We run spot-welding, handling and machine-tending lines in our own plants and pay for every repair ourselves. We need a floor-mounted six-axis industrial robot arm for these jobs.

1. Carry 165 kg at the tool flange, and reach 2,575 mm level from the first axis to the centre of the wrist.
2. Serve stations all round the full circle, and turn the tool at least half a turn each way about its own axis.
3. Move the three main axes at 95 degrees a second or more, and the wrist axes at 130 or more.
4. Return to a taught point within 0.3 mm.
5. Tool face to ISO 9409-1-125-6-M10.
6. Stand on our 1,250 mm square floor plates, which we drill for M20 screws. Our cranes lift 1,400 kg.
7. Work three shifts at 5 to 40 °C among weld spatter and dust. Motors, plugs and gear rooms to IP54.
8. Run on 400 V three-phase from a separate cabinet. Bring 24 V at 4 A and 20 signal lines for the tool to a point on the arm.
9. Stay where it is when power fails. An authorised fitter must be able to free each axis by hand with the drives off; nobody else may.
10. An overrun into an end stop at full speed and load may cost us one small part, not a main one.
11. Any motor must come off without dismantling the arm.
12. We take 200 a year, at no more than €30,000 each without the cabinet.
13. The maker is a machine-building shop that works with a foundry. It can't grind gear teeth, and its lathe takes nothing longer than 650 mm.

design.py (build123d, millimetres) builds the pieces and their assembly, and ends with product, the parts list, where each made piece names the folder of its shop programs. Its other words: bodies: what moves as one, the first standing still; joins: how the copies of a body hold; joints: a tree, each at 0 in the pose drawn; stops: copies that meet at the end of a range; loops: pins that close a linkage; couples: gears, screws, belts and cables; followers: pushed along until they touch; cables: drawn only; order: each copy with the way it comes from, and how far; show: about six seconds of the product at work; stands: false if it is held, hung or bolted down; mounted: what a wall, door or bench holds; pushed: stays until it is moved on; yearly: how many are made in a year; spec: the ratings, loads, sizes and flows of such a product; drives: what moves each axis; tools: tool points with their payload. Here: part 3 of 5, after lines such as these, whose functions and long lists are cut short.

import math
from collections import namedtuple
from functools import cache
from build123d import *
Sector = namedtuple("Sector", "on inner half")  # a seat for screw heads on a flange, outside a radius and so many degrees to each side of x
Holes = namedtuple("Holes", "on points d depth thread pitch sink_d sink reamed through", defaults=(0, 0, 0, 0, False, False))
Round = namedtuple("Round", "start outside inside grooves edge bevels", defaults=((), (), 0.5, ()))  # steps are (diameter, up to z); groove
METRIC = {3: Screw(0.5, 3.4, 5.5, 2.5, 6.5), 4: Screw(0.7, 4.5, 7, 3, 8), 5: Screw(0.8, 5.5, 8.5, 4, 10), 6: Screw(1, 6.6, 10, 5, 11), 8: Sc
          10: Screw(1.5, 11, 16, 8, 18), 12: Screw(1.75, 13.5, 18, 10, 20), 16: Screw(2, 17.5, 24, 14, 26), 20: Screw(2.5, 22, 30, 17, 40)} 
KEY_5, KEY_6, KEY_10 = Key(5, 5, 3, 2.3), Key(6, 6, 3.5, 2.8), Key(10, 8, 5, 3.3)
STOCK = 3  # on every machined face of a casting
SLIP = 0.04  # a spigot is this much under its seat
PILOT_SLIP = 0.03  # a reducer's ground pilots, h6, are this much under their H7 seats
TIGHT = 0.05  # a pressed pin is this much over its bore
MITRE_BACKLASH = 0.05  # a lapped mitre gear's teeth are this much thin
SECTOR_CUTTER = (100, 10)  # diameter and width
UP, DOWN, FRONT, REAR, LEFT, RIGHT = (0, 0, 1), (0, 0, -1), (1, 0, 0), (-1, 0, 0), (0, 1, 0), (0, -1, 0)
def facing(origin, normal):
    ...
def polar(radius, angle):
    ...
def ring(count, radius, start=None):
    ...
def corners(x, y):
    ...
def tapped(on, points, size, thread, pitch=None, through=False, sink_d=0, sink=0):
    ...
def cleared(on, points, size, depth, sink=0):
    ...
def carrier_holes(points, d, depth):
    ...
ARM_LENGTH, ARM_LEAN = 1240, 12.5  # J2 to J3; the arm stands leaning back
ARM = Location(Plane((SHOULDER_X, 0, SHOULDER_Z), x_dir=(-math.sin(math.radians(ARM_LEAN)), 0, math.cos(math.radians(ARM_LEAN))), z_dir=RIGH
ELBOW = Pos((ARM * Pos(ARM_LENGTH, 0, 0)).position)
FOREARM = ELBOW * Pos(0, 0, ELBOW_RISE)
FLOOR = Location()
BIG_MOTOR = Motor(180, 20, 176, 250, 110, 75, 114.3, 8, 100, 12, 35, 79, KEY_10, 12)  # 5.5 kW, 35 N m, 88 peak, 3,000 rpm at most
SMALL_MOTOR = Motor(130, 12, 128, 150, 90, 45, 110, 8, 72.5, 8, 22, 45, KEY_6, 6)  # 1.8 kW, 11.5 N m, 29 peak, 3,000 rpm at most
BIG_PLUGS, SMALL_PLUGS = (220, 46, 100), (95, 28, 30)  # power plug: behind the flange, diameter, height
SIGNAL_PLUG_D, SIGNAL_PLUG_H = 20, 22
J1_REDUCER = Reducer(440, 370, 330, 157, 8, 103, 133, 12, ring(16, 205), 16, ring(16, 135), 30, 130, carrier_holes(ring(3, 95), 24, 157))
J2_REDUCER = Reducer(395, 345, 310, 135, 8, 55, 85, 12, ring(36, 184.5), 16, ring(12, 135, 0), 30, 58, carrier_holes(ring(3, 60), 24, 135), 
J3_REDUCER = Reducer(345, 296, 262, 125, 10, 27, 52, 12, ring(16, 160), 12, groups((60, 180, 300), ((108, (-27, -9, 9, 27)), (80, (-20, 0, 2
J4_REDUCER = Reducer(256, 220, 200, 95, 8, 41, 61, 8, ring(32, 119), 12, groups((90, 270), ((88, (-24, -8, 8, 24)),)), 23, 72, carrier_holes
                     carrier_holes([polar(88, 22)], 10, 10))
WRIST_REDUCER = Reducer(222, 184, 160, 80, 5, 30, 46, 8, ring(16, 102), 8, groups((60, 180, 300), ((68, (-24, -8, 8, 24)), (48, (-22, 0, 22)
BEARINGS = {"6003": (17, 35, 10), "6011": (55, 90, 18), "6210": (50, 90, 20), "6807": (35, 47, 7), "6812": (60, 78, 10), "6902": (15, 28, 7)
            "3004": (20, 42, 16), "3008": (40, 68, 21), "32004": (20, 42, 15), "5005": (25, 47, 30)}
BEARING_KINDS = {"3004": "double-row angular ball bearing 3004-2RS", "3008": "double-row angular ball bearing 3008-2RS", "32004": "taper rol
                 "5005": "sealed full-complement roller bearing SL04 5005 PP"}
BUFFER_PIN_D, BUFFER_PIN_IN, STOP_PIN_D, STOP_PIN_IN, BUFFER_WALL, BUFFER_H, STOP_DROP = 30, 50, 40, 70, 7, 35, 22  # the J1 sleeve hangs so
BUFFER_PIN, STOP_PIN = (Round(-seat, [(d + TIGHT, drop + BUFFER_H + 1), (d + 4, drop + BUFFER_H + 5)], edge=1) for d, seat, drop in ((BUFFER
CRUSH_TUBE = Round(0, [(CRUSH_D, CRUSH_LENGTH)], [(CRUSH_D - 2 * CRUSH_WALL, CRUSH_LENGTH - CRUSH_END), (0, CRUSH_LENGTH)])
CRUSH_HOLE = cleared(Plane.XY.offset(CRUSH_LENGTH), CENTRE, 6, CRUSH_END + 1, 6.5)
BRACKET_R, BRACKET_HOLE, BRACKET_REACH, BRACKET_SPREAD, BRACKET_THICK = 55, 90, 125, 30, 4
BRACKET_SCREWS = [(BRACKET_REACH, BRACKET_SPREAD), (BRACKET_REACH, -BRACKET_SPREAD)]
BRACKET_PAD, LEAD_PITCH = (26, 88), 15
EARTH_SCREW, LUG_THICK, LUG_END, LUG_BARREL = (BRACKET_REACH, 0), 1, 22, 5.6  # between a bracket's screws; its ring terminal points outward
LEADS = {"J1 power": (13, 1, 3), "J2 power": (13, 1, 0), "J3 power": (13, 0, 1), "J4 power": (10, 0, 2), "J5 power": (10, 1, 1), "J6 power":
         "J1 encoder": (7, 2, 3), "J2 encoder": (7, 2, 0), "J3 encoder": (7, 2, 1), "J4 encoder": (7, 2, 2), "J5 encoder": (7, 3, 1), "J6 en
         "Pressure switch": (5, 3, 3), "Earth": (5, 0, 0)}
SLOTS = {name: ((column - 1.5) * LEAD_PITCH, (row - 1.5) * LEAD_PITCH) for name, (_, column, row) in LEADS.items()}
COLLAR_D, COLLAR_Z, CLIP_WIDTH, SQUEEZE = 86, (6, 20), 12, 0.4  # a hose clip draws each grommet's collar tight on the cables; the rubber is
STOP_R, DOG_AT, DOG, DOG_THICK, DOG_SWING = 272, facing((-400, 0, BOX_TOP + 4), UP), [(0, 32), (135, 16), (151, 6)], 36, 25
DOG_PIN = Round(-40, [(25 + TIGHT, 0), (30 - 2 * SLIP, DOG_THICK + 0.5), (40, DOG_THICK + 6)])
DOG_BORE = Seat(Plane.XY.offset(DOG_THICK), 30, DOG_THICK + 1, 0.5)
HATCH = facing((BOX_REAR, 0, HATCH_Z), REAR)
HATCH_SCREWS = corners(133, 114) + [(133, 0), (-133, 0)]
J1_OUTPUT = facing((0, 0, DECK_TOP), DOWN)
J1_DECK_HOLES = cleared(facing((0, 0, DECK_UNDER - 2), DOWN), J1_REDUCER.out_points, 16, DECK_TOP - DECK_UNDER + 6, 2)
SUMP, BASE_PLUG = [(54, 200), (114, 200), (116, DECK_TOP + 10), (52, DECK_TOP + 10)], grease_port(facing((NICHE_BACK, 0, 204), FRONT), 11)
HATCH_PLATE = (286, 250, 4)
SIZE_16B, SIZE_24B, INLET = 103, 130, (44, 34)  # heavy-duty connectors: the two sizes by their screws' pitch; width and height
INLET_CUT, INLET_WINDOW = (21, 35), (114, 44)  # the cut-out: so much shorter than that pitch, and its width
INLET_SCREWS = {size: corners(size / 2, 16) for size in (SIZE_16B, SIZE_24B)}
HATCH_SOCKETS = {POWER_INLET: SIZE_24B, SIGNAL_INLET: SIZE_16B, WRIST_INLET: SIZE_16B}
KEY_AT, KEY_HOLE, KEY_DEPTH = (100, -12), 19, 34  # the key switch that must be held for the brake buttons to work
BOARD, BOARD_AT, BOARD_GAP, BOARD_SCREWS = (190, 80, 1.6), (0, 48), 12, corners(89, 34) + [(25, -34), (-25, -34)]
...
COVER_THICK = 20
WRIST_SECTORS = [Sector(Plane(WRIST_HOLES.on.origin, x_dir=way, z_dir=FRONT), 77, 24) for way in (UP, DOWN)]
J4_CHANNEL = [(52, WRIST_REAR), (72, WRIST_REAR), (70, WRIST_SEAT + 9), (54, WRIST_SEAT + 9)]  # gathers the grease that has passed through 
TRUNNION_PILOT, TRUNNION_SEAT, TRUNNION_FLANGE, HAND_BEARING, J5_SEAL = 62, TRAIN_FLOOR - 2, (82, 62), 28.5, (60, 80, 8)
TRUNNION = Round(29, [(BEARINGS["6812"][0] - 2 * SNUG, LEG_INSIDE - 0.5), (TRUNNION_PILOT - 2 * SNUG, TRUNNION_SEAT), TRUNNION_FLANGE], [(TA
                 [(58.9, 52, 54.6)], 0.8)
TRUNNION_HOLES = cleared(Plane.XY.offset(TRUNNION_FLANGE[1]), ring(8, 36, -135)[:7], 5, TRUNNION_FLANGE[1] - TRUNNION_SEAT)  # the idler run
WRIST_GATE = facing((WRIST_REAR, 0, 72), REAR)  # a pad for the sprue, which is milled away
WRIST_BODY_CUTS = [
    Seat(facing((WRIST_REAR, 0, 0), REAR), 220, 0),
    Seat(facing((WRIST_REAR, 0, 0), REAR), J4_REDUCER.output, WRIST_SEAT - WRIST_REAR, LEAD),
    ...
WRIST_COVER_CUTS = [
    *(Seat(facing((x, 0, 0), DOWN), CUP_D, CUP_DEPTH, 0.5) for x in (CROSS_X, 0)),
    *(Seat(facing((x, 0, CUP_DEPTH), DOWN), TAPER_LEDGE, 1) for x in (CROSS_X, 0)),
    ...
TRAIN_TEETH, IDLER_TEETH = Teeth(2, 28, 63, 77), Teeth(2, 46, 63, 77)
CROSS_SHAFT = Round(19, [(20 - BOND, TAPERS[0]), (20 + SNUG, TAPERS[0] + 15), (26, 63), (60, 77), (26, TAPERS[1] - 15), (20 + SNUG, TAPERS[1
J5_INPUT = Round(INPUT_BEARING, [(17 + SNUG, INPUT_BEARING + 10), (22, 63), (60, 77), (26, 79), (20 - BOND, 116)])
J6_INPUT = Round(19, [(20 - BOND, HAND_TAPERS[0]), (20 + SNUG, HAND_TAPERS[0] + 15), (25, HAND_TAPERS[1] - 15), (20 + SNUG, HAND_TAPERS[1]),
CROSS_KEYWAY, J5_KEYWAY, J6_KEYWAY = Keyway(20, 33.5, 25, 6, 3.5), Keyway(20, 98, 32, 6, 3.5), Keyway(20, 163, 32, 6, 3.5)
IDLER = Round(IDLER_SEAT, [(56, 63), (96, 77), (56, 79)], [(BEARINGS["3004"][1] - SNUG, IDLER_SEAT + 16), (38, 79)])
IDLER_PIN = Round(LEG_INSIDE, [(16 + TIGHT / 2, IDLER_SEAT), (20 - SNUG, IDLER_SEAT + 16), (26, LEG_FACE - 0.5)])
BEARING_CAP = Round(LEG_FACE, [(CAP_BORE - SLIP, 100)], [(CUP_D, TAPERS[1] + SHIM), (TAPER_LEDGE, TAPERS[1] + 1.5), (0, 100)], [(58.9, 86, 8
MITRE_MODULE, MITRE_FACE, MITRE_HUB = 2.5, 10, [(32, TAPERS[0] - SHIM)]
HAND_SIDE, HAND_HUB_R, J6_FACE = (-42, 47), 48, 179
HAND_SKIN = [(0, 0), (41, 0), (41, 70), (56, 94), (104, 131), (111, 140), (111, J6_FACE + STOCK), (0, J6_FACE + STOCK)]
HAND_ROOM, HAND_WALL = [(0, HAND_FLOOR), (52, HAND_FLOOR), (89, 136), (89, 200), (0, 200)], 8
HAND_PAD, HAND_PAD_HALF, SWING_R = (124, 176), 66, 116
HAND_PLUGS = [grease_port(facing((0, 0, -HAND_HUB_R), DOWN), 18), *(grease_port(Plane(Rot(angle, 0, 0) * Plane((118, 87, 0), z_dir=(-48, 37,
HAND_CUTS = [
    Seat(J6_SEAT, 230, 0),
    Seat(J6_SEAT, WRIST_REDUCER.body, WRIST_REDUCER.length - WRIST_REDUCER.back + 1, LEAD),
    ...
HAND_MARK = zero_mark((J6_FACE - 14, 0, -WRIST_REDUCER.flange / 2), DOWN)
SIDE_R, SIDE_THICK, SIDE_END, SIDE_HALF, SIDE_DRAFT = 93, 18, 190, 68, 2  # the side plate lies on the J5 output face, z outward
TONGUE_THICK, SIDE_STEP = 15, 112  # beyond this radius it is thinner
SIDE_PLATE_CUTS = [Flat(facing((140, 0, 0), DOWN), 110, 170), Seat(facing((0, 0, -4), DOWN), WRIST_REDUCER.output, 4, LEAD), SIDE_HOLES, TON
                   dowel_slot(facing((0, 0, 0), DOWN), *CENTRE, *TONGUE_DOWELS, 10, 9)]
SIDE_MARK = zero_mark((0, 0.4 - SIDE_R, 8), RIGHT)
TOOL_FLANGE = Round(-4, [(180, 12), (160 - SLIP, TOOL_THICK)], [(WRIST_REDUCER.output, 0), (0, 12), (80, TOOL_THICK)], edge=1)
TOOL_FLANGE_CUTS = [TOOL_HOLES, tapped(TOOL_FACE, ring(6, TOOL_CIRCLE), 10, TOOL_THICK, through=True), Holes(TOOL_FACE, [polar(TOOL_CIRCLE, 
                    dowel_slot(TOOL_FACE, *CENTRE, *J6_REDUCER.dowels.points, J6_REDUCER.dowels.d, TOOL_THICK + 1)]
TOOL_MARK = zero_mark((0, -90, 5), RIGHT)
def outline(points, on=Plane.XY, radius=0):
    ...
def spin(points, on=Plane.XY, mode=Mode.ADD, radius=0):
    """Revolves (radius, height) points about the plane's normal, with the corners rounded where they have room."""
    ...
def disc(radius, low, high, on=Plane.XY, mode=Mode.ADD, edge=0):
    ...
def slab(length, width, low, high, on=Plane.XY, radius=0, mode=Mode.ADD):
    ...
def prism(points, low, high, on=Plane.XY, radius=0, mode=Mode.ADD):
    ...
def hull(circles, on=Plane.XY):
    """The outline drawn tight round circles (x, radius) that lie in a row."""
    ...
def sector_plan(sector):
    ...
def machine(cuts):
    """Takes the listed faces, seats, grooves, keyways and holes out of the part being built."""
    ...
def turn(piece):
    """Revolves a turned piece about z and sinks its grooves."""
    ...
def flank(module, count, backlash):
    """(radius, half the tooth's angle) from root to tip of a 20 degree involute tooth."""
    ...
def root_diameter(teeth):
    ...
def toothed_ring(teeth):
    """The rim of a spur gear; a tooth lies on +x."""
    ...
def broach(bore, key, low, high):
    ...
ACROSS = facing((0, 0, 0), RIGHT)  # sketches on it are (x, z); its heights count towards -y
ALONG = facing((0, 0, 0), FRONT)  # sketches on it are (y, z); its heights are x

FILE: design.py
@cache
def wrist_body_casting():
    cross, rim = facing((CROSS_X, 0, 0), LEFT), WRIST_REDUCER.flange / 2
    with BuildPart() as body:
        spin([(0, WRIST_REAR - STOCK), (WRIST_FLANGE_R, WRIST_REAR - STOCK), (WRIST_FLANGE_R, WRIST_FLANGE - 3), (WRIST_FLANGE_R - 3, WRIST_FLANGE), (75, WRIST_FLANGE), (NECK_HALF - 4, CROSS_X), (0, CROSS_X)], ALONG)
        extrude(hull([(WRIST_FLANGE + 30, NECK_HALF - 2), (CROSS_X, NECK_HALF)], ACROSS.offset(-58)), 58 - RIGHT_FACE - 2, dir=RIGHT)
        disc(40, CAP_TOP, 0, cross, edge=4)
        slab(16, 48, CAP_TOP + 6, LEG_FACE - 2, facing((WRIST_FLANGE + 4, 0, 0), LEFT))
        disc(PLUG_BOSS_R, -NECK_HALF - 4, 0, facing((CROSS_X, 0, 0), UP))
        # right leg: the J5 reducer's housing; left leg: the J6 train's
        disc(rim, -J5_INSIDE, -J5_FACE + STOCK, ACROSS, edge=3)
        loft([hull([(CROSS_X, NECK_HALF - 4), (IDLER_X, radius)], ACROSS.offset(out)) for out, radius in RIGHT_LEG.items()], ruled=True)
        extrude(hull(LEG, ACROSS.offset(-LEG_INSIDE)), LEG_FACE + STOCK - LEG_INSIDE, dir=LEFT)
        for sector in WRIST_SECTORS:
            extrude(sector_plan(Sector(sector.on.offset(STOCK), sector.inner + STOCK, sector.half - 2)), SECTOR_CUTTER[1], dir=FRONT, mode=Mode.SUBTRACT)
        # gear rooms
        extrude(hull(LEG_ROOM, ACROSS.offset(-TRAIN_FLOOR)), 30, dir=LEFT, mode=Mode.SUBTRACT)
        extrude(hull(LEG_ROOM[:2], ACROSS.offset(TRAIN_FLOOR)), TRAIN_ROOF - TRAIN_FLOOR, dir=RIGHT, mode=Mode.SUBTRACT)
        disc(WRIST_REDUCER.body / 2 - STOCK, TRAIN_FLOOR, 140, ACROSS, Mode.SUBTRACT)
        disc(CAP_BORE / 2 - STOCK, CAP_TOP - 5, -TRAIN_FLOOR - 5, cross, Mode.SUBTRACT)
        disc(NECK_ROOM, -NECK_ROOM, NECK_ROOM, cross, Mode.SUBTRACT, 4)
        disc(38, WRIST_REAR - 10, CROSS_X, ALONG, Mode.SUBTRACT)
        disc(J4_REDUCER.output / 2 - STOCK, WRIST_REAR - 10, WRIST_SEAT - STOCK, ALONG, Mode.SUBTRACT)
        spin(J4_CHANNEL, ALONG, Mode.SUBTRACT, 3)
        disc(22, -18, STOCK, WRIST_GATE)
        for side in (1, -1):
            disc(LEG_ROOM[0][1] + 2, TRAIN_FLOOR - 2, TRAIN_FLOOR + 4, facing((CROSS_X, 0, 0), (0, side, 0)))
            disc(13, TRAIN_FLOOR - 2, IDLER_SEAT + STOCK, facing((IDLER_X, 0, 0), (0, side, 0)))
        disc(TAPER_LEDGE / 2 - STOCK, -70, 70, cross, Mode.SUBTRACT)
        disc(TRUNNION_PILOT / 2 - STOCK, -70, -40, ACROSS, Mode.SUBTRACT)
    return body.part


def make_wrist_body():
    with BuildPart() as body:
        add(wrist_body_casting())
        machine(WRIST_BODY_CUTS)
    return body.part


@cache
def hand_casting():
    axis = facing((0, 0, 0), LEFT)
    with BuildPart() as room:
        spin(HAND_ROOM, ALONG, radius=4)
        disc(SWING_R + HAND_WALL, -HAND_SIDE[0] - HAND_WALL, 200, ACROSS, Mode.SUBTRACT)
    with BuildPart() as hand:
        spin(HAND_SKIN, ALONG, radius=4)
        slab(HAND_PAD[1] - HAND_PAD[0], 2 * HAND_PAD_HALF, 30, -J5_OUTPUT_Y + STOCK, facing((sum(HAND_PAD) / 2, 0, 0), RIGHT), 6)
        disc(SWING_R, -HAND_SIDE[0], 200, ACROSS, Mode.SUBTRACT)
        disc(HAND_HUB_R, HAND_SIDE[0], HAND_SIDE[1], axis, edge=4)
        add(room.part, mode=Mode.SUBTRACT)
        disc(34, -32, 60, axis, Mode.SUBTRACT, 8)
        spin([(0, 0), (31, 0), (31, 32), (21, 43), (15, 43), (15, 112), (0, 112)], ALONG, Mode.SUBTRACT)
    return hand.part


def make_hand_housing():
    with BuildPart() as hand:
        add(hand_casting())
        machine([*HAND_CUTS, *HAND_PLUGS, HAND_MARK])
    return hand.part


@cache
def side_plate_casting():
    with BuildPart() as plate:
        with BuildSketch(Plane.XY.offset(-4)) as plan:
            Circle(SIDE_R)
            with Locations((SIDE_END / 2, 0)):
                Rectangle(SIDE_END, 2 * SIDE_HALF)
            fillet(plan.vertices().group_by(Axis.X)[-1], 10)
            fillet([corner for corner in plan.vertices() if 0 < corner.X < SIDE_R], 60)
        extrude(amount=SIDE_THICK + 4, taper=SIDE_DRAFT)
        spin([(SIDE_STEP - 4, SIDE_THICK + 1), (SIDE_STEP, TONGUE_THICK), (2 * SIDE_END, TONGUE_THICK), (2 * SIDE_END, SIDE_THICK + 1)], mode=Mode.SUBTRACT)
        prism([(SIDE_END - 13, TONGUE_THICK + 1), (SIDE_END + 1, 4), (SIDE_END + 1, TONGUE_THICK + 1)], -SIDE_R, SIDE_R, ACROSS, mode=Mode.SUBTRACT)
    return plate.part


def make_side_plate():
    with BuildPart() as plate:
        add(side_plate_casting())
        machine([*SIDE_PLATE_CUTS, SIDE_MARK])
    return plate.part


# ---------------------------------------------------------------- milled and laser-cut pieces


def motor_plate_plan():
    return outline([(y, z + PLATE_SIZE[2]) for y, z in corners(PLATE_SIZE[0] / 2, PLATE_SIZE[1] / 2)], radius=PLATE_CORNER)

def make_motor_plate():
    with BuildPart() as plate:
        extrude(motor_plate_plan(), PLATE_THICK, dir=UP)
        machine(MOTOR_PLATE_CUTS)
    return plate.part


def make_wrist_cover():
    with BuildPart() as cover:
        extrude(hull(LEG), COVER_THICK, dir=UP)
        machine(WRIST_COVER_CUTS)
    return cover.part


def make_stop_dog():
    with BuildPart() as dog:
        extrude(hull(DOG), DOG_THICK, dir=UP)
        machine([DOG_BORE])
    return dog.part


def manifold_plan(on=ACROSS):
    run = math.tan(math.radians(PORT_TILT))
    half = [(MANIFOLD_X[1], MANIFOLD_HALF), (PORT_AT[0] + (MANIFOLD_HALF - PORT_AT[1]) * run, MANIFOLD_HALF), (MANIFOLD_X[0], PORT_AT[1] - (PORT_AT[0] - MANIFOLD_X[0]) / run)]
    return outline(half + [(x, -z) for x, z in half[::-1]], on, 5)


def make_manifold():
    with BuildPart() as manifold:
        extrude(manifold_plan(), MANIFOLD_WIDTH / 2, both=True)
        machine(MANIFOLD_CUTS)
    return manifold.part


def rod_eye_plan():
    with BuildSketch() as plan:
        Circle(ROD_EYE_R)
        Rectangle(-ROD_EYE_END, ROD_EYE_NECK, align=(Align.MAX, Align.CENTER))
        fillet([corner for corner in plan.vertices() if ROD_EYE_END + 1 < corner.X < 0], 40)
        fillet(plan.vertices().group_by(Axis.X)[0], 3)
    return plan.sketch


def make_rod_eye():
    with BuildPart() as eye:
        extrude(rod_eye_plan(), ROD_EYE_WIDTH / 2, both=True)
        machine(ROD_EYE_CUTS)
    return eye.part


def panel(size, screws, sockets):
    """A sheet with its fixing holes and the cut-outs of its connectors."""
    with BuildSketch() as sheet:
        RectangleRounded(*size[:2], 8)
        with Locations(screws):
            Circle(METRIC[6].clear / 2, mode=Mode.SUBTRACT)
        for point, pitch in sockets.items():
            with Locations(point):
                RectangleRounded(pitch - INLET_CUT[0], INLET_CUT[1], 3, mode=Mode.SUBTRACT)
    return sheet.sketch


def connector_plate_plan():
    with BuildSketch() as sheet:
        add(panel(HATCH_PLATE, HATCH_SCREWS, HATCH_SOCKETS))
        with Locations(KEY_AT):
            Circle(KEY_HOLE / 2 + 0.1, mode=Mode.SUBTRACT)
        with Locations(BOARD_AT):
            with Locations(BUTTONS):
                Circle(BUTTON_HOLE / 2, mode=Mode.SUBTRACT)
            with Locations(LAMP_AT):
                Circle(LAMP_HOLE / 2, mode=Mode.SUBTRACT)
            with Locations(BOARD_SCREWS):
                Circle(METRIC[3].clear / 2, mode=Mode.SUBTRACT)
    return sheet.sketch


def inlet_holes(sockets, thick):
    return tapped(Plane.XY.offset(thick), [(x + dx, y + dy) for (x, y), size in sockets.items() for dx, dy in INLET_SCREWS[size]], 4, thick, through=True)


def make_connector_plate():
    with BuildPart() as plate:
        extrude(connector_plate_plan(), HATCH_PLATE[2])
        machine([inlet_holes(HATCH_SOCKETS, HATCH_PLATE[2])])
    return plate.part


def make_user_plate():
    with BuildPart() as plate:
        extrude(panel(USER_PLATE, USER_SCREWS, USER_SOCKETS), USER_PLATE[2])
        machine([inlet_holes(USER_SOCKETS, USER_PLATE[2])])
    return plate.part


def cable_bracket_plan():
    with BuildSketch() as sheet:
        Circle(BRACKET_R)
        Rectangle(BRACKET_REACH + BRACKET_PAD[0] / 2, BRACKET_PAD[1], align=(Align.MIN, Align.CENTER))
        fillet(sheet.vertices().filter_by(lambda corner: abs(corner.Y) > 1), 10)
        Circle(BRACKET_HOLE / 2, mode=Mode.SUBTRACT)
        with Locations(*BRACKET_SCREWS, EARTH_SCREW):
            Circle(METRIC[8].clear / 2, mode=Mode.SUBTRACT)
    return sheet.sketch


def make_cable_bracket():
    with BuildPart() as bracket:
        extrude(cable_bracket_plan(), BRACKET_THICK)
    return bracket.part


def make_brake_board():
    with BuildPart() as board:
        slab(*BOARD[:2], 0, BOARD[2])
        machine([Holes(Plane.XY.offset(BOARD[2]), BOARD_SCREWS, 3.2, 2, through=True)])
    return board.part


# ---------------------------------------------------------------- turned pieces and gears


def turned(piece, cuts=(), teeth=None, key=None):
    """A turned piece, with its teeth, the keyway through its first bore, and further cuts."""
    with BuildPart() as part:
        turn(piece._replace(outside=[(min(d, root_diameter(teeth) - 1) if teeth and z == teeth.end else d, z) for d, z in piece.outside]))
        if key:
            broach(piece.inside[0][0], key, piece.start, piece.inside[0][1])
        machine(cuts)
        if teeth:
            extrude(toothed_ring(teeth), teeth.end - teeth.start, dir=UP)
    return part.part


def make_cable_tube():
    return turned(CABLE_TUBE, [TUBE_HOLES])


def make_centre_gear():
    return turned(CENTRE_GEAR, [CENTRE_GEAR_HOLES], CENTRE_TEETH)


def make_j1_pinion():
    return turned(J1_PINION, teeth=J1_PINION_TEETH, key=BIG_MOTOR.key)


def make_pinion(axis):
    return turned(PINIONS[axis], teeth=PINION_TEETH[axis], key=SMALL_MOTOR.key)


def make_gear(axis):
    return turned(GEARS[axis], teeth=GEAR_TEETH[axis], key=KEY_5 if axis == 6 else KEY_6)


def make_j4_tube():
    return turned(J4_TUBE, J4_KEYWAYS)


def make_j5_tube():
    return turned(J5_TUBE, [J5_KEYWAYS[0], J5_SPLICE])


def make_j5_nose():
    return turned(J5_NOSE, [J5_KEYWAYS[1], J5_SPLICE])


def make_j6_shaft():
    return turned(J6_SHAFT, [J6_KEYWAYS[0], J6_SPLICE])


def make_j6_nose():
    return turned(J6_NOSE, [J6_KEYWAYS[1], J6_SPLICE])


def make_cross_shaft():
    return turned(CROSS_SHAFT, [CROSS_KEYWAY], TRAIN_TEETH)


def make_j5_input_shaft():
    return turned(J5_INPUT, [J5_KEYWAY], TRAIN_TEETH)


def make_j6_input_shaft():
    return turned(J6_INPUT, [CROSS_KEYWAY, J6_KEYWAY])


def make_idler():
    return turned(IDLER, teeth=IDLER_TEETH)


def make_idler_pin():
    return turned(IDLER_PIN)


def make_trunnion():
    return turned(TRUNNION, [TRUNNION_HOLES])


def make_bearing_cap():
    return turned(BEARING_CAP)


def make_tool_flange():
    return turned(TOOL_FLANGE, [*TOOL_FLANGE_CUTS, TOOL_MARK])


def make_cylinder_eye():
    return turned(CYLINDER_EYE, EYE_SOCKET)


def make_cylinder_foot():
    return turned(CYLINDER_FOOT, [BREATHER])


def make_barrel():
    return turned(BARREL)


def make_gland():
    return turned(GLAND, [GLAND_HOLES])


def make_piston():
    return turned(PISTON, [PISTON_HOLES])


def make_piston_rod():
    return turned(PISTON_ROD, ROD_FLATS)


def make_pivot_pin():
    return turned(PIVOT_PIN)


def make_pinion_sleeve():
    return turned(PINION_SLEEVE)


def make_buffer_pin():
    return turned(BUFFER_PIN)


def make_stop_pin():
    return turned(STOP_PIN)


def make_crush_tube():
    return turned(CRUSH_TUBE, [CRUSH_HOLE])


def make_bumper_tube():
    return turned(BUMPER_TUBE, [BUMPER_TUBE_HOLE])


def make_dog_pin():
    return turned(DOG_PIN)


def make_rod_pin():
    return turned(ROD_PIN, [ROD_PIN_PULLER])


# ---------------------------------------------------------------- bought pieces

RUN = 0.05  # running gap inside bought units


def hoop(inner, outer, low, high, mode=Mode.ADD):
    spin([(inner, low), (outer, low), (outer, high), (inner, high)], mode=mode)


def make_ring(bore, outside, width):
    """Washers, bushes and the like, from z = 0 up."""
    with BuildPart() as part:
        hoop(bore / 2, outside / 2, 0, width)
    return part.part


def make_screw(size, length):
    screw = METRIC[size]
    with BuildPart() as part:
        spin([(0, -length), (0.45 * size, -length), (size / 2, 0.05 * size - length), (size / 2, 0), (screw.head / 2, 0), (screw.head / 2, 0.9 * size), (screw.head / 2 - 0.1 * size, size), (0, size)])
        prism(ring(6, screw.socket / math.sqrt(3)), 0.45 * size, size, mode=Mode.SUBTRACT)
    return part.part


def make_dowel(d, length):
    return turned(Round(0, [(d, length)]))


def make_spring_pin(length):
    with BuildPart() as pin:
        turn(Round(0, [(SPLICE_D + TIGHT, length)], [(SPLICE_D - 2, length)], edge=0.3))
        slab(SPLICE_D, 0.6, 0, length, facing((0, SPLICE_D / 2, 0), UP).rotated((0, 0, 90)), mode=Mode.SUBTRACT)
    return pin.part


def make_key(key, length):
    with BuildPart() as part:
        with BuildSketch():
            SlotOverall(length, key.width)
        extrude(amount=key.height)
    return part.part


def make_circlip(floor, outside, thick):
    """DIN 471 for a shaft, or DIN 472 for a bore, between two diameters."""
    with BuildPart() as clip:
        hoop(floor / 2, outside / 2, 0, thick)
        slab(outside / 2, outside / 7, 0, thick, facing((-outside / 2, 0, 0), UP), mode=Mode.SUBTRACT)
    return clip.part


def make_o_ring(bore, cord):
    with BuildPart() as seal:
        Torus((bore + cord) / 2, cord / 2)
    return seal.part


def make_lip_seal(shaft, outside, width):
    """Its lip is drawn as moulded, a seventh of the section under the shaft."""
    r, big = shaft / 2, outside / 2
    with BuildPart() as seal:
        spin([(big, 0), (big, width), (r + 0.5, width), (r - (big - r) / 7, 0.3 * width), (r + 0.4, 0), (r + 2.4, 0), (r + 2.4, 0.6 * width), (big - 1.5, 0.6 * width), (big - 1.5, 0)])
    return seal.part


def make_wiper():
    """Its heel stands on z = 0; its lip, drawn as moulded, stands out of the gland."""
    r = ROD_D / 2
    with BuildPart() as wiper:
        spin([(r + 0.4, 0), (r + 4, 0), (r + 4, 5), (r + 2.4, 5), (r + 0.4, 8.4), (r - 0.4, 8.4), (r + 0.4, 4)])
    return wiper.part


def make_piston_seal():
    """A U-cup with its back on z = 0; it is stretched onto the piston, and its outer lip is drawn as moulded."""
    r, big = PISTON.grooves[1][0] / 2, BARREL_BORE / 2
    with BuildPart() as seal:
        spin([(r, 0), (big - 0.5, 0), (big + 0.7, 5), (big - 0.4, 7), (big - 2.4, 7), (big - 2.4, 3), (r + 1.5, 3), (r + 1.5, 7), (r, 7)])
    return seal.part


def make_guide_ring():
    with BuildPart() as guide:
        hoop(PISTON.grooves[0][0] / 2, (BARREL_BORE - SLIP) / 2, 0, 5.5)
        slab(BARREL_BORE / 2, 2, 0, 5.5, facing((BARREL_BORE / 2, 0, 0), UP), mode=Mode.SUBTRACT)
    return guide.part


def make_bearing_ring(name, inner):
    """A ring of a sealed bearing with one or two rows; the inner one carries the balls or rollers."""
    bore, outside, width = BEARINGS[name]
    rows = (0.27, 0.73) if name in BEARING_KINDS else (0.5,)
    split, ball = bore / 2 + 0.19 * (outside - bore), min(0.12 * (outside - bore), 0.3 * width / len(rows))
    with BuildPart() as part:
        hoop(*((bore / 2, split) if inner else (split + RUN, outside / 2)), 0, width)
        with Locations([(0, 0, row * width) for row in rows]):
            Torus(split + ball / 3, ball + (0 if inner else RUN), mode=Mode.ADD if inner else Mode.SUBTRACT)
    return part.part


def make_taper_ring(inner):
    """The cone with its rollers, or the cup, whose back stands on z = 0."""
    bore, outside, width = BEARINGS["32004"]
    cone = [(bore / 2, 0), (14.2, 0), (14.2, 1), (16.75 - RUN, 1), (19.25 - RUN, 11), (17, 13), (15, 13), (15, width), (bore / 2, width)]
    with BuildPart() as part:
        spin(cone if inner else [(16.5, 0), (outside / 2, 0), (outside / 2, 12), (19.5, 12)])
    return part.part


def make_flanged_bush():
    return turned(Round(-2.4, [(65, 0), (PIVOT_PIN_D + 5, 30)], [(PIVOT_PIN_D, 30)], edge=0.3))


def make_oil_plug():
    """Its rupture disc closes the bore; behind the disc it vents to both sides, under a closed head."""
    with BuildPart() as plug:
        prism(ring(6, 8), 0, 6)
        disc(5, -8, 0)
        for low, high in ((-8, -4), (-3.8, 3)):
            disc(2, low, high, mode=Mode.SUBTRACT)
        disc(1.5, -8, 8, facing((0, 0, 3), LEFT), Mode.SUBTRACT)
    return plug.part


def make_fill_valve():
    with BuildPart() as valve:
        prism(ring(6, 9.8), 0, 9)
        spin([(1, -8), (5, -8), (5, 0), (8, 0), (8, 24), (0, 24), (0, 4), (1, 4)])
    return valve.part


def make_pressure_switch():
    with BuildPart() as switch:
        prism(ring(6, 12.7), 0, 14)
        spin([(1, -8), (5, -8), (5, 0), (10, 0), (10, SWITCH_LENGTH - 14), (7, SWITCH_LENGTH - 12), (7, SWITCH_LENGTH), (0, SWITCH_LENGTH), (0, 4), (1, 4)])
        disc(1, -1, 4, mode=Mode.SUBTRACT)
    return switch.part


def make_breather():
    with BuildPart() as breather:
        prism(ring(6, 4.6), 0, 3)
        disc(3.5, 0, 8, edge=1)
        disc(2.5, -5, 0)
        disc(1.2, -5, 6, mode=Mode.SUBTRACT)
    return breather.part


def make_key_switch():
    """Its bezel stands on z = 0."""
    with BuildPart() as switch:
        spin([(0, -KEY_DEPTH), (8, -KEY_DEPTH), (8, -14), (KEY_HOLE / 2, -14), (KEY_HOLE / 2, 0), (11, 0), (10, 3), (0, 3)])
        slab(8, 2, -8, 3, mode=Mode.SUBTRACT)
    return switch.part


def make_switch_nut():
    with BuildPart() as nut:
        prism(ring(6, 12.7), 0, 3)
        disc(KEY_HOLE / 2, 0, 3, mode=Mode.SUBTRACT)
    return nut.part


def make_gauge():
    with BuildPart() as gauge:
        prism(ring(6, 8), 0, 12)
        spin([(1, -8), (5, -8), (5, 0), (6, 0), (6, 12), (24, 12), (25, 14), (25, 38), (23, 38), (23, 36), (0, 36), (0, 8), (1, 8)])
    return gauge.part


def make_accumulator():
    r, top = ACCUMULATOR_D / 2, ACCUMULATOR_NECK + ACCUMULATOR_LENGTH
    with BuildPart() as vessel:
        with BuildSketch(Plane.XZ):
            with Locations((0, ACCUMULATOR_NECK + ACCUMULATOR_LENGTH / 2 - 4)):
                Ellipse(r, ACCUMULATOR_LENGTH / 2 + 4)
                Ellipse(r - 6, ACCUMULATOR_LENGTH / 2 - 2, mode=Mode.SUBTRACT)
            Rectangle(r, top + 1, align=(Align.MIN, Align.MIN), mode=Mode.INTERSECT)
        revolve(axis=Axis.Z)
        prism(ring(6, 18.5), 0, 12)
        spin([(0, -14), (11, -14), (11, 0), (15, 0), (15, 14), (24, 16), (24, ACCUMULATOR_NECK - 2), (0, ACCUMULATOR_NECK - 2)])
        disc(16, top - 4, top + 5, edge=2)
        disc(4.5, -14, ACCUMULATOR_NECK + 4, mode=Mode.SUBTRACT)
    return vessel.part


def make_buffer(pin):
    """A sleeve that is stretched over its pin."""
    return turned(Round(0.5, [(pin + 2 * BUFFER_WALL, BUFFER_H + 0.5)], [(pin - 0.6, BUFFER_H + 0.5)], edge=1))


def make_bumper():
    with BuildPart() as bumper:
        spin([(0, -BUMPER_STUD), (4, -BUMPER_STUD), (4, 0), (BUMPER[0] / 2, 0), (BUMPER[0] / 2, BUMPER[1] - 3), (BUMPER[0] / 2 - 3, BUMPER[1]), (0, BUMPER[1])])
    return bumper.part


def make_grease_plug():
    with BuildPart() as plug:
        disc(5, -8, 0)
        prism(ring(6, 5 / math.sqrt(3)), -4, 0, mode=Mode.SUBTRACT)
    return plug.part


def make_ring_terminal():
    with BuildPart() as terminal:
        hoop(4.2, 7.5, 0, LUG_THICK)
        slab(10, 4.5, 0, LUG_THICK, facing((10, 0, 0), UP))
        spin([(1.8, 14), (LUG_BARREL / 2, 14), (LUG_BARREL / 2, LUG_END), (1.8, LUG_END)], facing((0, 0, LUG_BARREL / 2 - 0.2), FRONT))
    return terminal.part


def make_inlet(size, width, height):
    """A heavy-duty connector: flange, insert behind the sheet, housing of that width and height, and its two locking stirrups."""
    length = size - 13
    with BuildPart() as inlet:
        slab(size + 10, width, 0, 4, radius=4)
        slab(length, width - 2, 0, height - 6, radius=5)
        slab(length + 3, width + 1, height - 10, height, radius=6)
        slab(size - INLET_CUT[0] - 2, INLET_CUT[1] - 2, -20, 0, radius=4)
        for side in (1, -1):
            stirrup = [(side * (length / 2 - 22), 10), (side * (length / 2 - 12), 10), (side * (length / 2 + 2), height + 16), (side * (length / 2 - 6), height + 16)]
            prism(stirrup, -width / 2 - 4, width / 2 + 4, ACROSS)
            prism([(0, height), (side * size, height), (side * size, height + 10), (0, height + 10)], -width / 2 - 1, width / 2 + 1, ACROSS, mode=Mode.SUBTRACT)
        machine([cleared(Plane.XY.offset(4), INLET_SCREWS[size], 4, 5)])
    return inlet.part


def make_standoff():
    with BuildPart() as standoff:
        prism(ring(6, 5.5 / math.sqrt(3)), 0, BOARD_GAP)
        disc(1.5, 0, BOARD_GAP, mode=Mode.SUBTRACT)
    return standoff.part


def make_grommet():
    """A slit rubber insert that is buttoned into a bracket. Its holes are moulded 0.5 under the cables, and drawn as the cables stretch them."""
    r, half = BRACKET_HOLE / 2 + SQUEEZE, BRACKET_THICK / 2
    with BuildPart() as grommet:
        spin([(0, -half - 4), (r - 1, -half - 4), (r + 2, -half), (r, -half), (r, half), (r + 2, half), (COLLAR_D / 2, COLLAR_Z[0]), (COLLAR_D / 2, COLLAR_Z[1]), (0, COLLAR_Z[1])])
        for name, (d, _, _) in LEADS.items():
            disc(d / 2, -10, 30, facing((*SLOTS[name], 0), UP), Mode.SUBTRACT)
    return grommet.part


def make_hose_clip():
    r = COLLAR_D / 2 - SQUEEZE
    with BuildPart() as clip:
        hoop(r, r + 0.8, -CLIP_WIDTH / 2, CLIP_WIDTH / 2)
        slab(9, 18, -CLIP_WIDTH / 2, CLIP_WIDTH / 2, facing((r + 5, 0, 0), UP), 1)
        prism(ring(6, 4), 8, 15, facing((r + 5.2, 0, 0), LEFT))
    return clip.part


def make_light_pipe():
    """A clear soft rod that is buttoned into the sheet and ends over the lamp."""
    r, t = LAMP_HOLE / 2, HATCH_PLATE[2]
    with BuildPart() as pipe:
        spin([(0, 2 - BOARD_GAP), (r - 0.5, 2 - BOARD_GAP), (r - 0.5, -2.5), (r + 0.6, 0), (r, 0), (r, t), (r + 1.5, t), (r + 1, t + 1.5), (0, t + 1.5)])
    return pipe.part


def make_button_cap():
    """A sealing cap that is buttoned into the sheet; its stem reaches the switch."""
    r, t = BUTTON_HOLE / 2, HATCH_PLATE[2]
    with BuildPart() as cap:
        spin([(0, t + 3), (r, t + 3), (r + 2, t + 1.5), (r + 2, t), (r, t), (r, 0), (r + 0.8, 0), (r - 0.5, -2), (r - 2, -2), (r - 2, t + 1.5), (2, t + 1.5), (2, -6.5), (0, -6.5)])
    return cap.part


# A servo motor stands with its flange face on z = 0, its shaft along +z and its plugs on +x.


def motor_rooms(motor):
    """Where the winding's, the brake's and the encoder's rooms end, behind the flange."""
    return -motor.plate - 4, -0.68 * motor.length, -motor.length + 6, -motor.length - motor.cap_length + 5


def plug_seats(motor):
    """The power and the encoder socket: plane, the plug's diameter and height."""
    behind, d, height = BIG_PLUGS if motor is BIG_MOTOR else SMALL_PLUGS
    return [(facing((motor.body / 2, 0, -behind), FRONT), d, height), (facing((motor.cap / 2 + 4, 0, -motor.length - motor.cap_length / 2), FRONT), SIGNAL_PLUG_D, SIGNAL_PLUG_H)]


def make_motor_housing(motor):
    front, middle, back, end = motor_rooms(motor)
    journal, room, head = motor.shaft / 2 + 2 + RUN, motor.body / 2 - 12, METRIC[motor.screw].head
    with BuildPart() as housing:
        slab(motor.body, motor.body, -motor.length, -motor.plate, radius=10)
        for angle in (45, 135, 225, 315):
            slab(80, head + 14, -motor.length, -motor.plate, Plane(Rot(0, 0, angle) * Pos(motor.circle + 33 - head / 2, 0)), head / 2 + 6, Mode.SUBTRACT)
        slab(motor.flange, motor.flange, -motor.plate, 0, radius=motor.flange / 8)
        disc(motor.cap / 2, -motor.length - motor.cap_length, -motor.length + 10, edge=6)
        spin([(0, 0), (motor.pilot / 2 - SLIP / 2, 0), (motor.pilot / 2 - SLIP / 2, 2), (motor.pilot / 2 - 1.6, 2), (motor.pilot / 2 - 1.6, 4.8), (motor.pilot / 2 - SLIP / 2, 4.8),
              (motor.pilot / 2 - SLIP / 2, motor.pilot_length - 1), (motor.pilot / 2 - 1, motor.pilot_length), (0, motor.pilot_length)])
        for on, d, _ in plug_seats(motor):
            slab(d + 4, d + 4, -9, 0, on)
            disc(d / 2 - 3, 0, 10, on)
        spin([(0, 20), (journal, 20), (journal, front), (room, front), (room, middle), (journal, middle), (journal, middle - 8), (room - 8, middle - 8), (room - 8, back), (journal, back),
              (journal, back - 10), (motor.cap / 2 - 8, back - 10), (motor.cap / 2 - 8, end), (0, end)], mode=Mode.SUBTRACT)
        hoop(journal - 1, journal + 12 + RUN, -12 - RUN, 2 + RUN, Mode.SUBTRACT)
        machine([cleared(Plane.XY, ring(4, motor.circle), motor.screw, motor.plate)])
    return housing.part


def make_motor_bearing(motor):
    with BuildPart() as bearing:
        hoop(motor.shaft / 2 + 2 + RUN, motor.shaft / 2 + 14 + RUN, -12, 2)
    return bearing.part


def make_motor_winding(motor):
    front, middle, _, _ = motor_rooms(motor)
    with BuildPart() as winding:
        hoop(0.26 * motor.body + 1, motor.body / 2 - 12, middle + 4, front - 4)
    return winding.part


def make_motor_rotor(motor):
    front, middle, back, _ = motor_rooms(motor)
    r, drum, key = motor.shaft / 2, 0.26 * motor.body, motor.key
    with BuildPart() as rotor:
        spin([(0, motor.shaft_length), (r - 1, motor.shaft_length), (r - SLIP / 2, motor.shaft_length - 1), (r - SLIP / 2, 10), (r + 2, 10), (r + 2, front - RUN), (r + 8, front - RUN), (r + 8, front - 16),
              (drum, front - 16), (drum, middle + 16), (r + 8, middle + 16), (r + 8, middle + RUN), (r + 2, middle + RUN), (r + 2, back - 24), (0, back - 24)])
        with BuildSketch(Plane((r - key.shaft, 0, motor.shaft_length / 2 + 5), x_dir=UP, z_dir=FRONT)):
            SlotOverall(motor.shaft_length - 17, key.width - SLIP)
        extrude(amount=key.height)
        disc(motor.end_screw / 2, motor.shaft_length - 2.5 * motor.end_screw, motor.shaft_length, mode=Mode.SUBTRACT)
    return rotor.part


def make_motor_brake(motor):
    _, middle, back, _ = motor_rooms(motor)
    with BuildPart() as brake:
        hoop(motor.shaft / 2 + 2.5, motor.body / 2 - 22, back, middle - 12)
    return brake.part


def make_motor_encoder(motor):
    back = motor_rooms(motor)[2] - 10
    with BuildPart() as encoder:
        disc(29, back - 28, back)
        disc(motor.shaft / 2 + 2.5, back - 16, back, mode=Mode.SUBTRACT)
    return encoder.part


def make_plug(d, height):
    """A keyed round plug with its coupling nut."""
    with BuildPart() as plug:
        spin([(d / 2 - 3, 0), (d / 2, 0), (d / 2, 0.3 * height), (d / 2 - 1.5, 0.32 * height), (d / 2 - 1.5, height - 1), (d / 2 - 2.5, height), (0, height), (0, 11), (d / 2 - 3, 11)])
    return plug.part


# A reducer stands with its output face on z = 0 and its body below.


def main_bearings(reducer):
    """Inner and outer radius, width, and the lower faces of a reducer's two main bearings."""
    width = round(0.16 * reducer.length)
    return reducer.output / 2 - 3, (reducer.output + reducer.body) / 4, width, (-reducer.nose - 8 - width, -reducer.length + 4)


def make_reducer_case(reducer):
    _, outer, width, places = main_bearings(reducer)
    r, flange, inner = reducer.body / 2 - PILOT_SLIP / 2, reducer.flange / 2, reducer.output / 2 + 0.5
    with BuildPart() as case:
        spin([(outer, -reducer.nose), (r - 1, -reducer.nose), (r, -reducer.nose - 1), (r, -reducer.front), (flange - 1, -reducer.front), (flange, -reducer.front - 1), (flange, -reducer.back), (r, -reducer.back),
              (r, 1 - reducer.length), (r - 1, -reducer.length), (inner, -reducer.length), (inner, -reducer.nose - 6), (outer, -reducer.nose - 6)])
        for z in places:
            hoop(inner - 1, outer, z, z + width, Mode.SUBTRACT)
        machine([cleared(Plane.XY.offset(-reducer.front), reducer.points, reducer.screw, reducer.back - reducer.front)])
    return case.part


def make_main_bearing(reducer):
    inner, outer, width, _ = main_bearings(reducer)
    return make_ring(2 * inner, 2 * outer, width)


def make_output_seal(reducer):
    return make_lip_seal(reducer.output - PILOT_SLIP, 2 * main_bearings(reducer)[1], 6)


def make_reducer_carrier(reducer):
    inner, _, width, places = main_bearings(reducer)
    r, middle = reducer.output / 2 - PILOT_SLIP / 2, -reducer.length / 2
    with BuildPart() as carrier:
        spin([(reducer.bore / 2, 0), (r - 0.5, 0), (r, -0.5), (r, -reducer.length), (reducer.bore / 2, -reducer.length)])
        for z in places:
            hoop(inner - RUN, r + 1, z - RUN, z + width + RUN, Mode.SUBTRACT)
        hoop(reducer.bore / 2 - 1, reducer.bore / 2 + 4, middle - 5, middle + 13, Mode.SUBTRACT)
        machine([carrier_holes(reducer.out_points, reducer.out_screw, reducer.out_depth), *filter(None, (reducer.ways, reducer.dowels))])
    return carrier.part


def make_input_bearing(reducer):
    with BuildPart() as bearing:
        hoop(reducer.bore / 2, reducer.bore / 2 + 4 - RUN, 5 - reducer.length / 2, 13 - RUN - reducer.length / 2)
    return bearing.part


def make_reducer_input(reducer, low, high, through, socket=None):
    """The input gear between two heights; socket: diameter, from, to and key of the shaft that drives it."""
    r, middle = reducer.bore / 2 - RUN, -reducer.length / 2
    with BuildPart() as gear:
        hoop(through / 2, r, low, high)
        hoop(r - 1, r + 4, middle - 5 + RUN, middle + 5 - RUN)
        if socket:
            disc(socket[0] / 2, *socket[1:3], mode=Mode.SUBTRACT)
            broach(socket[0], socket[3], *socket[1:3])
        else:
            spin([(through / 2, low + 22), (73, low + 22), (73, low), (54 - SLIP / 2, low), (54 - SLIP / 2, low - 8), (through / 2, low - 8)])
            machine([Holes(facing((0, 0, low), DOWN), CENTRE_GEAR_HOLES.points, 8, 20, through=True)])
    return gear.part

def make_mitre_gear(count, bore, key, keyway_from, hub, boss=None, lip=None):
    """A mitre gear with its cone's apex at the origin; hub: (diameter, up to z) steps.
    A boss (diameter, from z) lengthens the hub in front, and a lip (diameter, up to z) narrows the bore."""
    pitch, half = MITRE_MODULE * count / 2, math.sqrt(0.5)
    cone = pitch / half
    small = 1 - MITRE_FACE / cone
    at = lambda height, scale=1: (scale * (pitch + height * half), scale * (pitch - height * half))
    tip, root = MITRE_MODULE, -1.7 * MITRE_MODULE
    back = [(hub[0][0] / 2, at(root)[1])] + [point for (d, z), (next_d, _) in zip(hub, hub[1:] + [(bore, 0)]) for point in ((d / 2, z), (next_d / 2, z))]
    side = flank(MITRE_MODULE, count / half, MITRE_BACKLASH)[-3:]
    gap = [polar(r, 180 * half / count - a) for r, a in side]
    gap = [(cone - 1.25 * MITRE_MODULE, 0.9 * gap[0][1]), *gap[1:], (gap[-1][0] + 1, gap[-1][1] + 0.6)]
    with BuildPart() as gear:
        spin([(bore / 2, at(root, small)[1]), at(root, small), at(tip, small), at(tip), at(root), *back])
        ends = [outline([(scale * (x - cone), scale * y) for x, y in gap + [(x, -y) for x, y in gap[::-1]]], Plane((scale * pitch, 0, scale * pitch), x_dir=(half, 0, -half), z_dir=(half, 0, half)))
                for scale in (small - 0.05, 1.02)]
        cutter = loft(ends, ruled=True, mode=Mode.PRIVATE)
        with PolarLocations(0, count, 180 / count):
            add(cutter, mode=Mode.SUBTRACT)
        if boss:
            hoop(bore / 2, boss[0] / 2, boss[1], at(root)[1])
        if lip:
            hoop(lip[0] / 2, bore / 2 + 1, at(root, small)[1], lip[1])
        broach(bore, key, keyway_from, hub[-1][1])
    return gear.part


# ---------------------------------------------------------------- where every copy stands, and on which body

PLACES, GEAR_AXES, MESHES = {}, {}, []
FLIP = Rot(180, 0, 0)
# J4 carries the J5 and J6 gears round with it, and J5 rolls the last J6 mitre on its mate. These three bodies therefore turn with two
# axes. Each is one shaft in its bearings; its turn is given as the sum of two hinges, one on each side of a bearing
CARRIED = {"j5 motor": "J4", "j6 motor": "J4", "j6 input": "J5"}


def put(piece, body, *places):
    PLACES.setdefault(piece, []).extend((body, place) for place in places)


def copies(piece, *bodies):
    return [f"{piece}-{k}" for k, (body, _) in enumerate(PLACES[piece], 1) if not bodies or body in bodies]


def placed(piece, shape):
    return [place * shape for _, place in PLACES[piece]]


def seated(frame, holes, lift=0):
    """Where screws sit in their holes, or on a sheet that lies over them."""
    return [frame * holes.on.location * Pos(*point, lift - holes.sink) for point in holes.points]


def keyed(frame, keyway):
    return frame * Plane((keyway.d / 2 - keyway.depth, 0, keyway.z), x_dir=UP, z_dir=FRONT).location


def bearing(name, shaft, housing, place):
    put(f"Bearing {name} inner ring", shaft, place)
    put(f"Bearing {name} outer ring", housing, place)


def tapers(shaft, housings, frame, backs):
    """A pair of taper rollers, face to face, and the shim behind the second cup."""
    bearing("32004", shaft, housings[0], frame * Pos(0, 0, backs[0]))
    bearing("32004", shaft, housings[1], frame * Pos(0, 0, backs[1]) * FLIP)
    put("Cup shim", housings[1], frame * Pos(0, 0, backs[1]))


def mitre_on(piece, shaft, frame):
    put(piece, shaft, frame)
    put("Mitre shim", shaft, frame * Pos(0, 0, MITRE_HUB[0][1]))
    put("Key 6x25", shaft, keyed(frame, CROSS_KEYWAY))


def plugged(body, frame, ports):
    put("Grease plug", body, *(seated(frame, port)[0] for port in ports))


def dowelled(piece, body, output, size):
    put(piece, body, *seated(output, size.dowels, -size.dowels.depth))


def meshed(mate, mate_count, wheel, count, touch):
    """The wheel's frame, turned so that a gap faces its mate's tooth where they touch, and its turns for one of the mate."""
    phases, ways = [], []
    for place, teeth in ((mate, mate_count), (wheel, count)):
        point = (place.inverse() * Pos(touch)).position
        phases.append(math.degrees(math.atan2(point.Y, point.X)) * teeth / 360)
        ways.append(Plane(place).z_dir.cross(touch - place.position))
    way = math.copysign(1, ways[0].dot(ways[1]))
    return wheel * Rot(0, 0, (phases[1] - way * phases[0] - 0.5) % 1 * 360 / count), way * mate_count / count


def spur(mate, mate_count, wheel, count):
    across = wheel.position - mate.position
    across -= Plane(mate).z_dir * across.dot(Plane(mate).z_dir)
    return meshed(mate, mate_count, wheel, count, mate.position + across * mate_count / (mate_count + count))


def mitre(mate, wheel, count):
    return meshed(mate, count, wheel, count, mate.position + Plane(mate).z_dir + Plane(wheel).z_dir)


def motor(axis, size, body, frame, rotor):
    kind = "Large motor" if size is BIG_MOTOR else "Small motor"
    for piece in ("housing", "winding", "brake", "encoder"):
        put(f"{kind} {piece}", body, frame)
    put(f"{kind} rotor", f"j{axis} motor", rotor)
    put(f"{kind} bearing", f"j{axis} motor bearing" if f"j{axis} motor" in CARRIED else body, frame)
    put(f"{kind} O ring", body, frame * Pos(0, 0, 3.4))
    put(f"{kind} screw", body, *(frame * Pos(*point, -size.plate) * FLIP for point in ring(4, size.circle)))
    for piece, (on, _, _) in zip((f"{kind} plug", "Encoder plug"), plug_seats(size)):
        put(piece, body, frame * on.location)
    GEAR_AXES[f"j{axis} motor"] = body, frame


def reducer(name, size, case_body, case, carrier_body, carrier):
    put(f"{name} reducer case", case_body, case)
    put(f"{name} reducer bearing", case_body, *(case * Pos(0, 0, z) for z in main_bearings(size)[3]))
    put(f"{name} reducer seal", case_body, case * Pos(0, 0, -size.nose - 6))
    put(f"{name} reducer carrier", carrier_body, carrier)
    put(f"{name} reducer input bearing", f"{name.lower()} input bearing" if f"{name.lower()} input" in CARRIED else case_body, case)
    put(f"{name} case screw", case_body, *(case * Pos(*point, -size.front) for point in size.points))


def aimed(origin, shaft, plugs):
    return Plane(origin, x_dir=plugs, z_dir=shaft).location


# base and J1
put("Base", "base", FLOOR)
plugged("base", FLOOR, [BASE_PLUG])
put("Cable tube", "base", FLOOR)
put("Tube O ring", "base", Pos(0, 0, sum(CABLE_TUBE.grooves[0][1:]) / 2))
put("Tube liner", "base", Pos(0, 0, CABLE_TUBE.start))
put("Tube screw", "base", *seated(FLOOR, TUBE_HOLES))
put("J1 output screw", "base", *seated(FLOOR, J1_DECK_HOLES))
put("Connector plate", "base", HATCH.location)
put("Plate screw", "base", *(HATCH.location * Pos(*point, HATCH_PLATE[2]) for point in HATCH_SCREWS))
INLETS = [HATCH.location * Pos(*point, HATCH_PLATE[2]) for point in HATCH_SOCKETS]
put("Power connector", "base", INLETS[0])
put("Signal connector", "base", INLETS[1])
put("Wrist power connector", "base", INLETS[2])
put("Connector screw", "base", *(inlet * Pos(*point, 4) for inlet, size in zip(INLETS, HATCH_SOCKETS.values()) for point in INLET_SCREWS[size]))
KEY_SWITCH = HATCH.location * Pos(*KEY_AT, HATCH_PLATE[2])
put("Key switch", "base", KEY_SWITCH)
put("Switch nut", "base", HATCH.location * Pos(KEY_AT) * FLIP)
PANEL = HATCH.location * Pos(BOARD_AT)
put("Brake board", "base", PANEL * Pos(0, 0, -BOARD_GAP - BOARD[2]))
put("Standoff", "base", *(PANEL * Pos(*point, -BOARD_GAP) for point in BOARD_SCREWS))
put("Board screw", "base", *(PANEL * Pos(*point, HATCH_PLATE[2]) for point in BOARD_SCREWS), *(PANEL * Pos(*point, -BOARD_GAP - BOARD[2]) * FLIP for point in BOARD_SCREWS))
put("Button cap", "base", *(PANEL * Pos(point) for point in BUTTONS))
put("Light pipe", "base", PANEL * Pos(LAMP_AT))
put("Dog pin", "base", DOG_AT.location)
put("Stop dog", "stop dog", DOG_AT.location)
reducer("J1", J1_REDUCER, "turntable", J1_OUTPUT.location, "base", J1_OUTPUT.location)
CENTRE_AXIS = Pos(0, 0, CENTRE_GEAR_Z)
put("J1 reducer input", "j1 centre gear", J1_OUTPUT.location)
put("Centre gear", "j1 centre gear", CENTRE_AXIS)
put("Centre gear screw", "j1 centre gear", *seated(CENTRE_AXIS, CENTRE_GEAR_HOLES))
GEAR_AXES["j1 centre gear"] = "turntable", CENTRE_AXIS
J1_DRIVE = aimed(J1_MOTOR.origin, DOWN, LEFT)
J1_ROTOR, turns = spur(CENTRE_AXIS, CENTRE_TEETH.count, J1_DRIVE, J1_PINION_TEETH.count)
motor(1, BIG_MOTOR, "turntable", J1_DRIVE, J1_ROTOR)
put("J1 pinion", "j1 motor", J1_ROTOR)
bearing("6911", "j1 motor", "turntable", J1_DRIVE * Pos(0, 0, PINION_BEARING))
put("J1 pinion washer", "j1 motor", J1_ROTOR * Pos(0, 0, J1_PINION.inside[0][1]))
put("J1 pinion screw", "j1 motor", J1_ROTOR * Pos(0, 0, J1_PINION.inside[0][1] + 8))
MESHES.append(("j1 motor", "j1 centre gear", turns, "J1 pinion", "Centre gear"))

# turntable and J2
put("Turntable", "turntable", FLOOR)
put("Tube seal", "turntable", Pos(0, 0, MOTOR_PAD_Z - 12))
put("Buffer pin", "turntable", *(seat.on.location for seat in BUFFER_SEATS))
put("Stop pin", "turntable", STOP_FACE.location)
put("Buffer", "turntable", *(seat.on.location for seat in BUFFER_SEATS))
put("Stop sleeve", "turntable", STOP_FACE.offset(STOP_DROP).location)
plugged("turntable", FLOOR, TABLE_PLUGS)
reducer("J2", J2_REDUCER, "lower arm", ARM * facing((0, 0, -DRUM_WEB[0]), DOWN).location, "turntable", J2_OUTPUT.location)
put("J2 output screw", "turntable", *seated(FLOOR, J2_DRUM_HOLES))
dowelled("J2 dowel", "turntable", J2_OUTPUT.location, J2_REDUCER)
J2_DRIVE = aimed(J2_MOTOR.origin, RIGHT, UP)
motor(2, BIG_MOTOR, "turntable", J2_DRIVE, J2_DRIVE)
put("J2 reducer input", "j2 motor", aimed(J2_OUTPUT.origin, LEFT, UP))

# lower arm and J3
put("Lower arm", "lower arm", ARM)
put("Bumper tube", "lower arm", *(ARM * seat.location for seat in BUMPER_SEATS))
put("Bumper", "lower arm", *(ARM * seat.offset(BUMPER_TUBE_LENGTH).location for seat in BUMPER_SEATS))
put("Crush tube", "lower arm", *(ARM * seat.location for seat in CRUSH_SEATS))
put("Crush tube screw", "lower arm", *(seated(ARM * seat.location, CRUSH_HOLE)[0] for seat in CRUSH_SEATS))
plugged("lower arm", ARM, ARM_PLUGS)
put("Rod pin", "lower arm", *seated(ARM, ROD_PIN_HOLE))
put("J3 output screw", "lower arm", *seated(ARM, J3_HEAD_HOLES))
reducer("J3", J3_REDUCER, "elbow", ELBOW * facing((0, -HEAD_SEAT, 0), RIGHT).location, "lower arm", ARM * Pos(ARM_LENGTH, 0, HEAD_SEAT))
J3_DRIVE = ELBOW * aimed(J3_MOTOR.origin, RIGHT, REAR)
motor(3, BIG_MOTOR, "elbow", J3_DRIVE, J3_DRIVE)
put("J3 reducer input", "j3 motor", ELBOW * aimed((0, -HEAD_SEAT, 0), RIGHT, REAR))

# balancer
ROD = BALANCER * Pos(BALANCER_LENGTH, 0, 0)
put("Pivot pin", "turntable", PIVOT_PLANE.location)
put("Pivot screw", "turntable", PIVOT_PLANE.location * Pos(0, 0, PIVOT_PIN.inside[0][1]))
put("Cylinder eye", "cylinder", BALANCER * ACROSS.location)
put("Pivot bush", "cylinder", *(BALANCER * facing((0, -side * EYE_WIDTH / 2, 0), (0, side, 0)).location for side in (1, -1)))
put("Cylinder foot", "cylinder", BALANCER * ALONG.location)
put("Barrel", "cylinder", BALANCER * ALONG.location)
put("Manifold", "cylinder", BALANCER)
put("Accumulator", "cylinder", *(BALANCER * port.location for port in PORTS))
put("Oil plug", "cylinder", *seated(BALANCER, OIL_PLUGS[0]))
put("Fill valve", "cylinder", *seated(BALANCER, OIL_PLUGS[1]))
put("Gauge", "cylinder", *seated(BALANCER, GAUGE_PORT))
put("Pressure switch", "cylinder", *seated(BALANCER, SWITCH_PORT))
put("Breather", "cylinder", seated(BALANCER * ALONG.location, BREATHER, -BREATHER.depth)[0] * FLIP)
GLAND_FRAME = BALANCER * GLAND_FACE.location
put("Gland", "cylinder", GLAND_FRAME)
put("Gland O ring", "cylinder", GLAND_FRAME * Pos(0, 0, sum(GLAND.grooves[0][1:]) / 2))
put("Rod seal", "cylinder", GLAND_FRAME * Pos(0, 0, GLAND.grooves[1][2] - 7))
put("Rod wiper", "cylinder", GLAND_FRAME * Pos(0, 0, GLAND.grooves[2][1]))
put("Gland screw", "cylinder", *seated(GLAND_FRAME, GLAND_HOLES))
put("Piston rod", "rod", ROD * ALONG.location)
put("Piston", "rod", ROD * ALONG.location)
put("Piston O ring", "rod", ROD * ALONG.location * Pos(0, 0, sum(PISTON_ROD.grooves[1][1:]) / 2))
put("Piston seal", "rod", ROD * ALONG.location * Pos(0, 0, PISTON.grooves[1][1]))
put("Guide ring", "rod", *(ROD * ALONG.location * Pos(0, 0, low) for _, low, _ in PISTON.grooves[::2]))
put("Rod eye", "rod", ROD * ACROSS.location)
plugged("rod", ROD * ACROSS.location, [ROD_EYE_PLUG])
bearing("5005", "lower arm", "rod", ROD * ACROSS.location * Pos(0, 0, -BEARINGS["5005"][2] / 2))
put("Rod spacer", "lower arm", *(ROD * ACROSS.location * turn * Pos(0, 0, BEARINGS["5005"][2] / 2) for turn in (FLOOR, FLIP)))

# elbow, forearm and the three shafts in it
SHAFTS = FOREARM * ALONG.location
put("Elbow housing", "elbow", ELBOW)
plugged("elbow", ELBOW, ELBOW_PLUGS)
put("Forearm", "elbow", SHAFTS)
put("Forearm washer", "elbow", *seated(SHAFTS, ROOT_HOLES))
put("Forearm screw", "elbow", *seated(SHAFTS, ROOT_HOLES, WASHER[2]))
put("Forearm dowel", "elbow", *(SHAFTS * Pos(*point, ELBOW_FRONT - 12) for point in ROOT_DOWELS))
put("J4 seal", "elbow", SHAFTS * Pos(0, 0, J4_SEAL + 8) * FLIP)
plugged("elbow", SHAFTS, FOREARM_PLUGS)
PLATE = SHAFTS * Pos(0, 0, MOTOR_FACE)
put("Motor plate", "elbow", PLATE)
put("Motor plate screw", "elbow", *seated(PLATE, PLATE_HOLES))
put("Motor plate dowel", "elbow", *(PLATE * Pos(*point, PLATE_THICK - 10) for point in PLATE_DOWELS))
USER = ELBOW * USER_FACE.location
put("User plate", "elbow", USER)
put("User plate screw", "elbow", *(USER * Pos(*point, USER_PLATE[2]) for point in USER_SCREWS))
OUTLETS = [USER * Pos(*point, USER_PLATE[2]) for point in USER_SOCKETS]
put("User power connector", "elbow", OUTLETS[0])
put("User signal connector", "elbow", OUTLETS[1])
put("User connector screw", "elbow", *(outlet * Pos(*point, 4) for outlet in OUTLETS for point in INLET_SCREWS[SIZE_16B]))
DRIVES = {1: J1_DRIVE, 2: J2_DRIVE, 3: J3_DRIVE}
for axis, shaft, host, keyways in ((4, "j4 tube", "elbow", J4_KEYWAYS), (5, "j5 tube", "wrist", J5_KEYWAYS), (6, "j6 shaft", "wrist", J6_KEYWAYS)):
    DRIVES[axis] = FOREARM * aimed((MOTOR_FACE, *WRIST_MOTORS[axis]), FRONT, UP if axis == 5 else LEFT)
    rotor, turns = spur(SHAFTS, GEAR_TEETH[axis].count, DRIVES[axis], PINION_TEETH[axis].count)
    motor(axis, SMALL_MOTOR, "elbow", DRIVES[axis], rotor)
    put(f"J{axis} pinion", f"j{axis} motor", rotor * Pos(0, 0, -MOTOR_FACE))
    if axis > 4:
        put("Pinion washer", f"j{axis} motor", rotor * Pos(0, 0, SMALL_MOTOR.shaft_length + 1))
        put("Pinion screw", f"j{axis} motor", rotor * Pos(0, 0, SMALL_MOTOR.shaft_length + 4))
    put(shaft.capitalize(), shaft, SHAFTS)
    put(f"J{axis} gear", shaft, SHAFTS)
    for keyway in keyways:
        put(f"Key {keyway.width}x{keyway.length}", shaft, keyed(SHAFTS, keyway))
    GEAR_AXES[shaft] = host, SHAFTS
    MESHES.append((f"j{axis} motor", shaft, turns, f"J{axis} pinion", f"J{axis} gear"))
SLEEVE = SHAFTS * Pos(WRIST_MOTORS[4])
put("Pinion sleeve", "elbow", SLEEVE)
bearing("3008", "j4 motor", "elbow", SLEEVE * Pos(0, 0, PINIONS[4].outside[0][1]))
put("J5 nose", "j5 tube", SHAFTS)
put("J5 splice pin", "j5 tube", *seated(SHAFTS, J5_SPLICE, -8), *seated(SHAFTS, J5_SPLICE, -40))
put("J6 nose", "j6 shaft", SHAFTS)
put("J6 splice pin", "j6 shaft", *seated(SHAFTS, J6_SPLICE, -21))
put("J5 spacer", "j5 tube", SHAFTS * Pos(0, 0, GEAR_TEETH[5].end))
put("J6 circlip", "j6 shaft", SHAFTS * Pos(0, 0, J6_SHAFT.grooves[0][2] - 1))
put("J4 circlip", "j4 tube", SHAFTS * Pos(0, 0, J4_TUBE.grooves[0][2] - 2))
put("J5 circlip", "j5 tube", SHAFTS * Pos(0, 0, J5_TUBE.grooves[0][2] - 1.5))
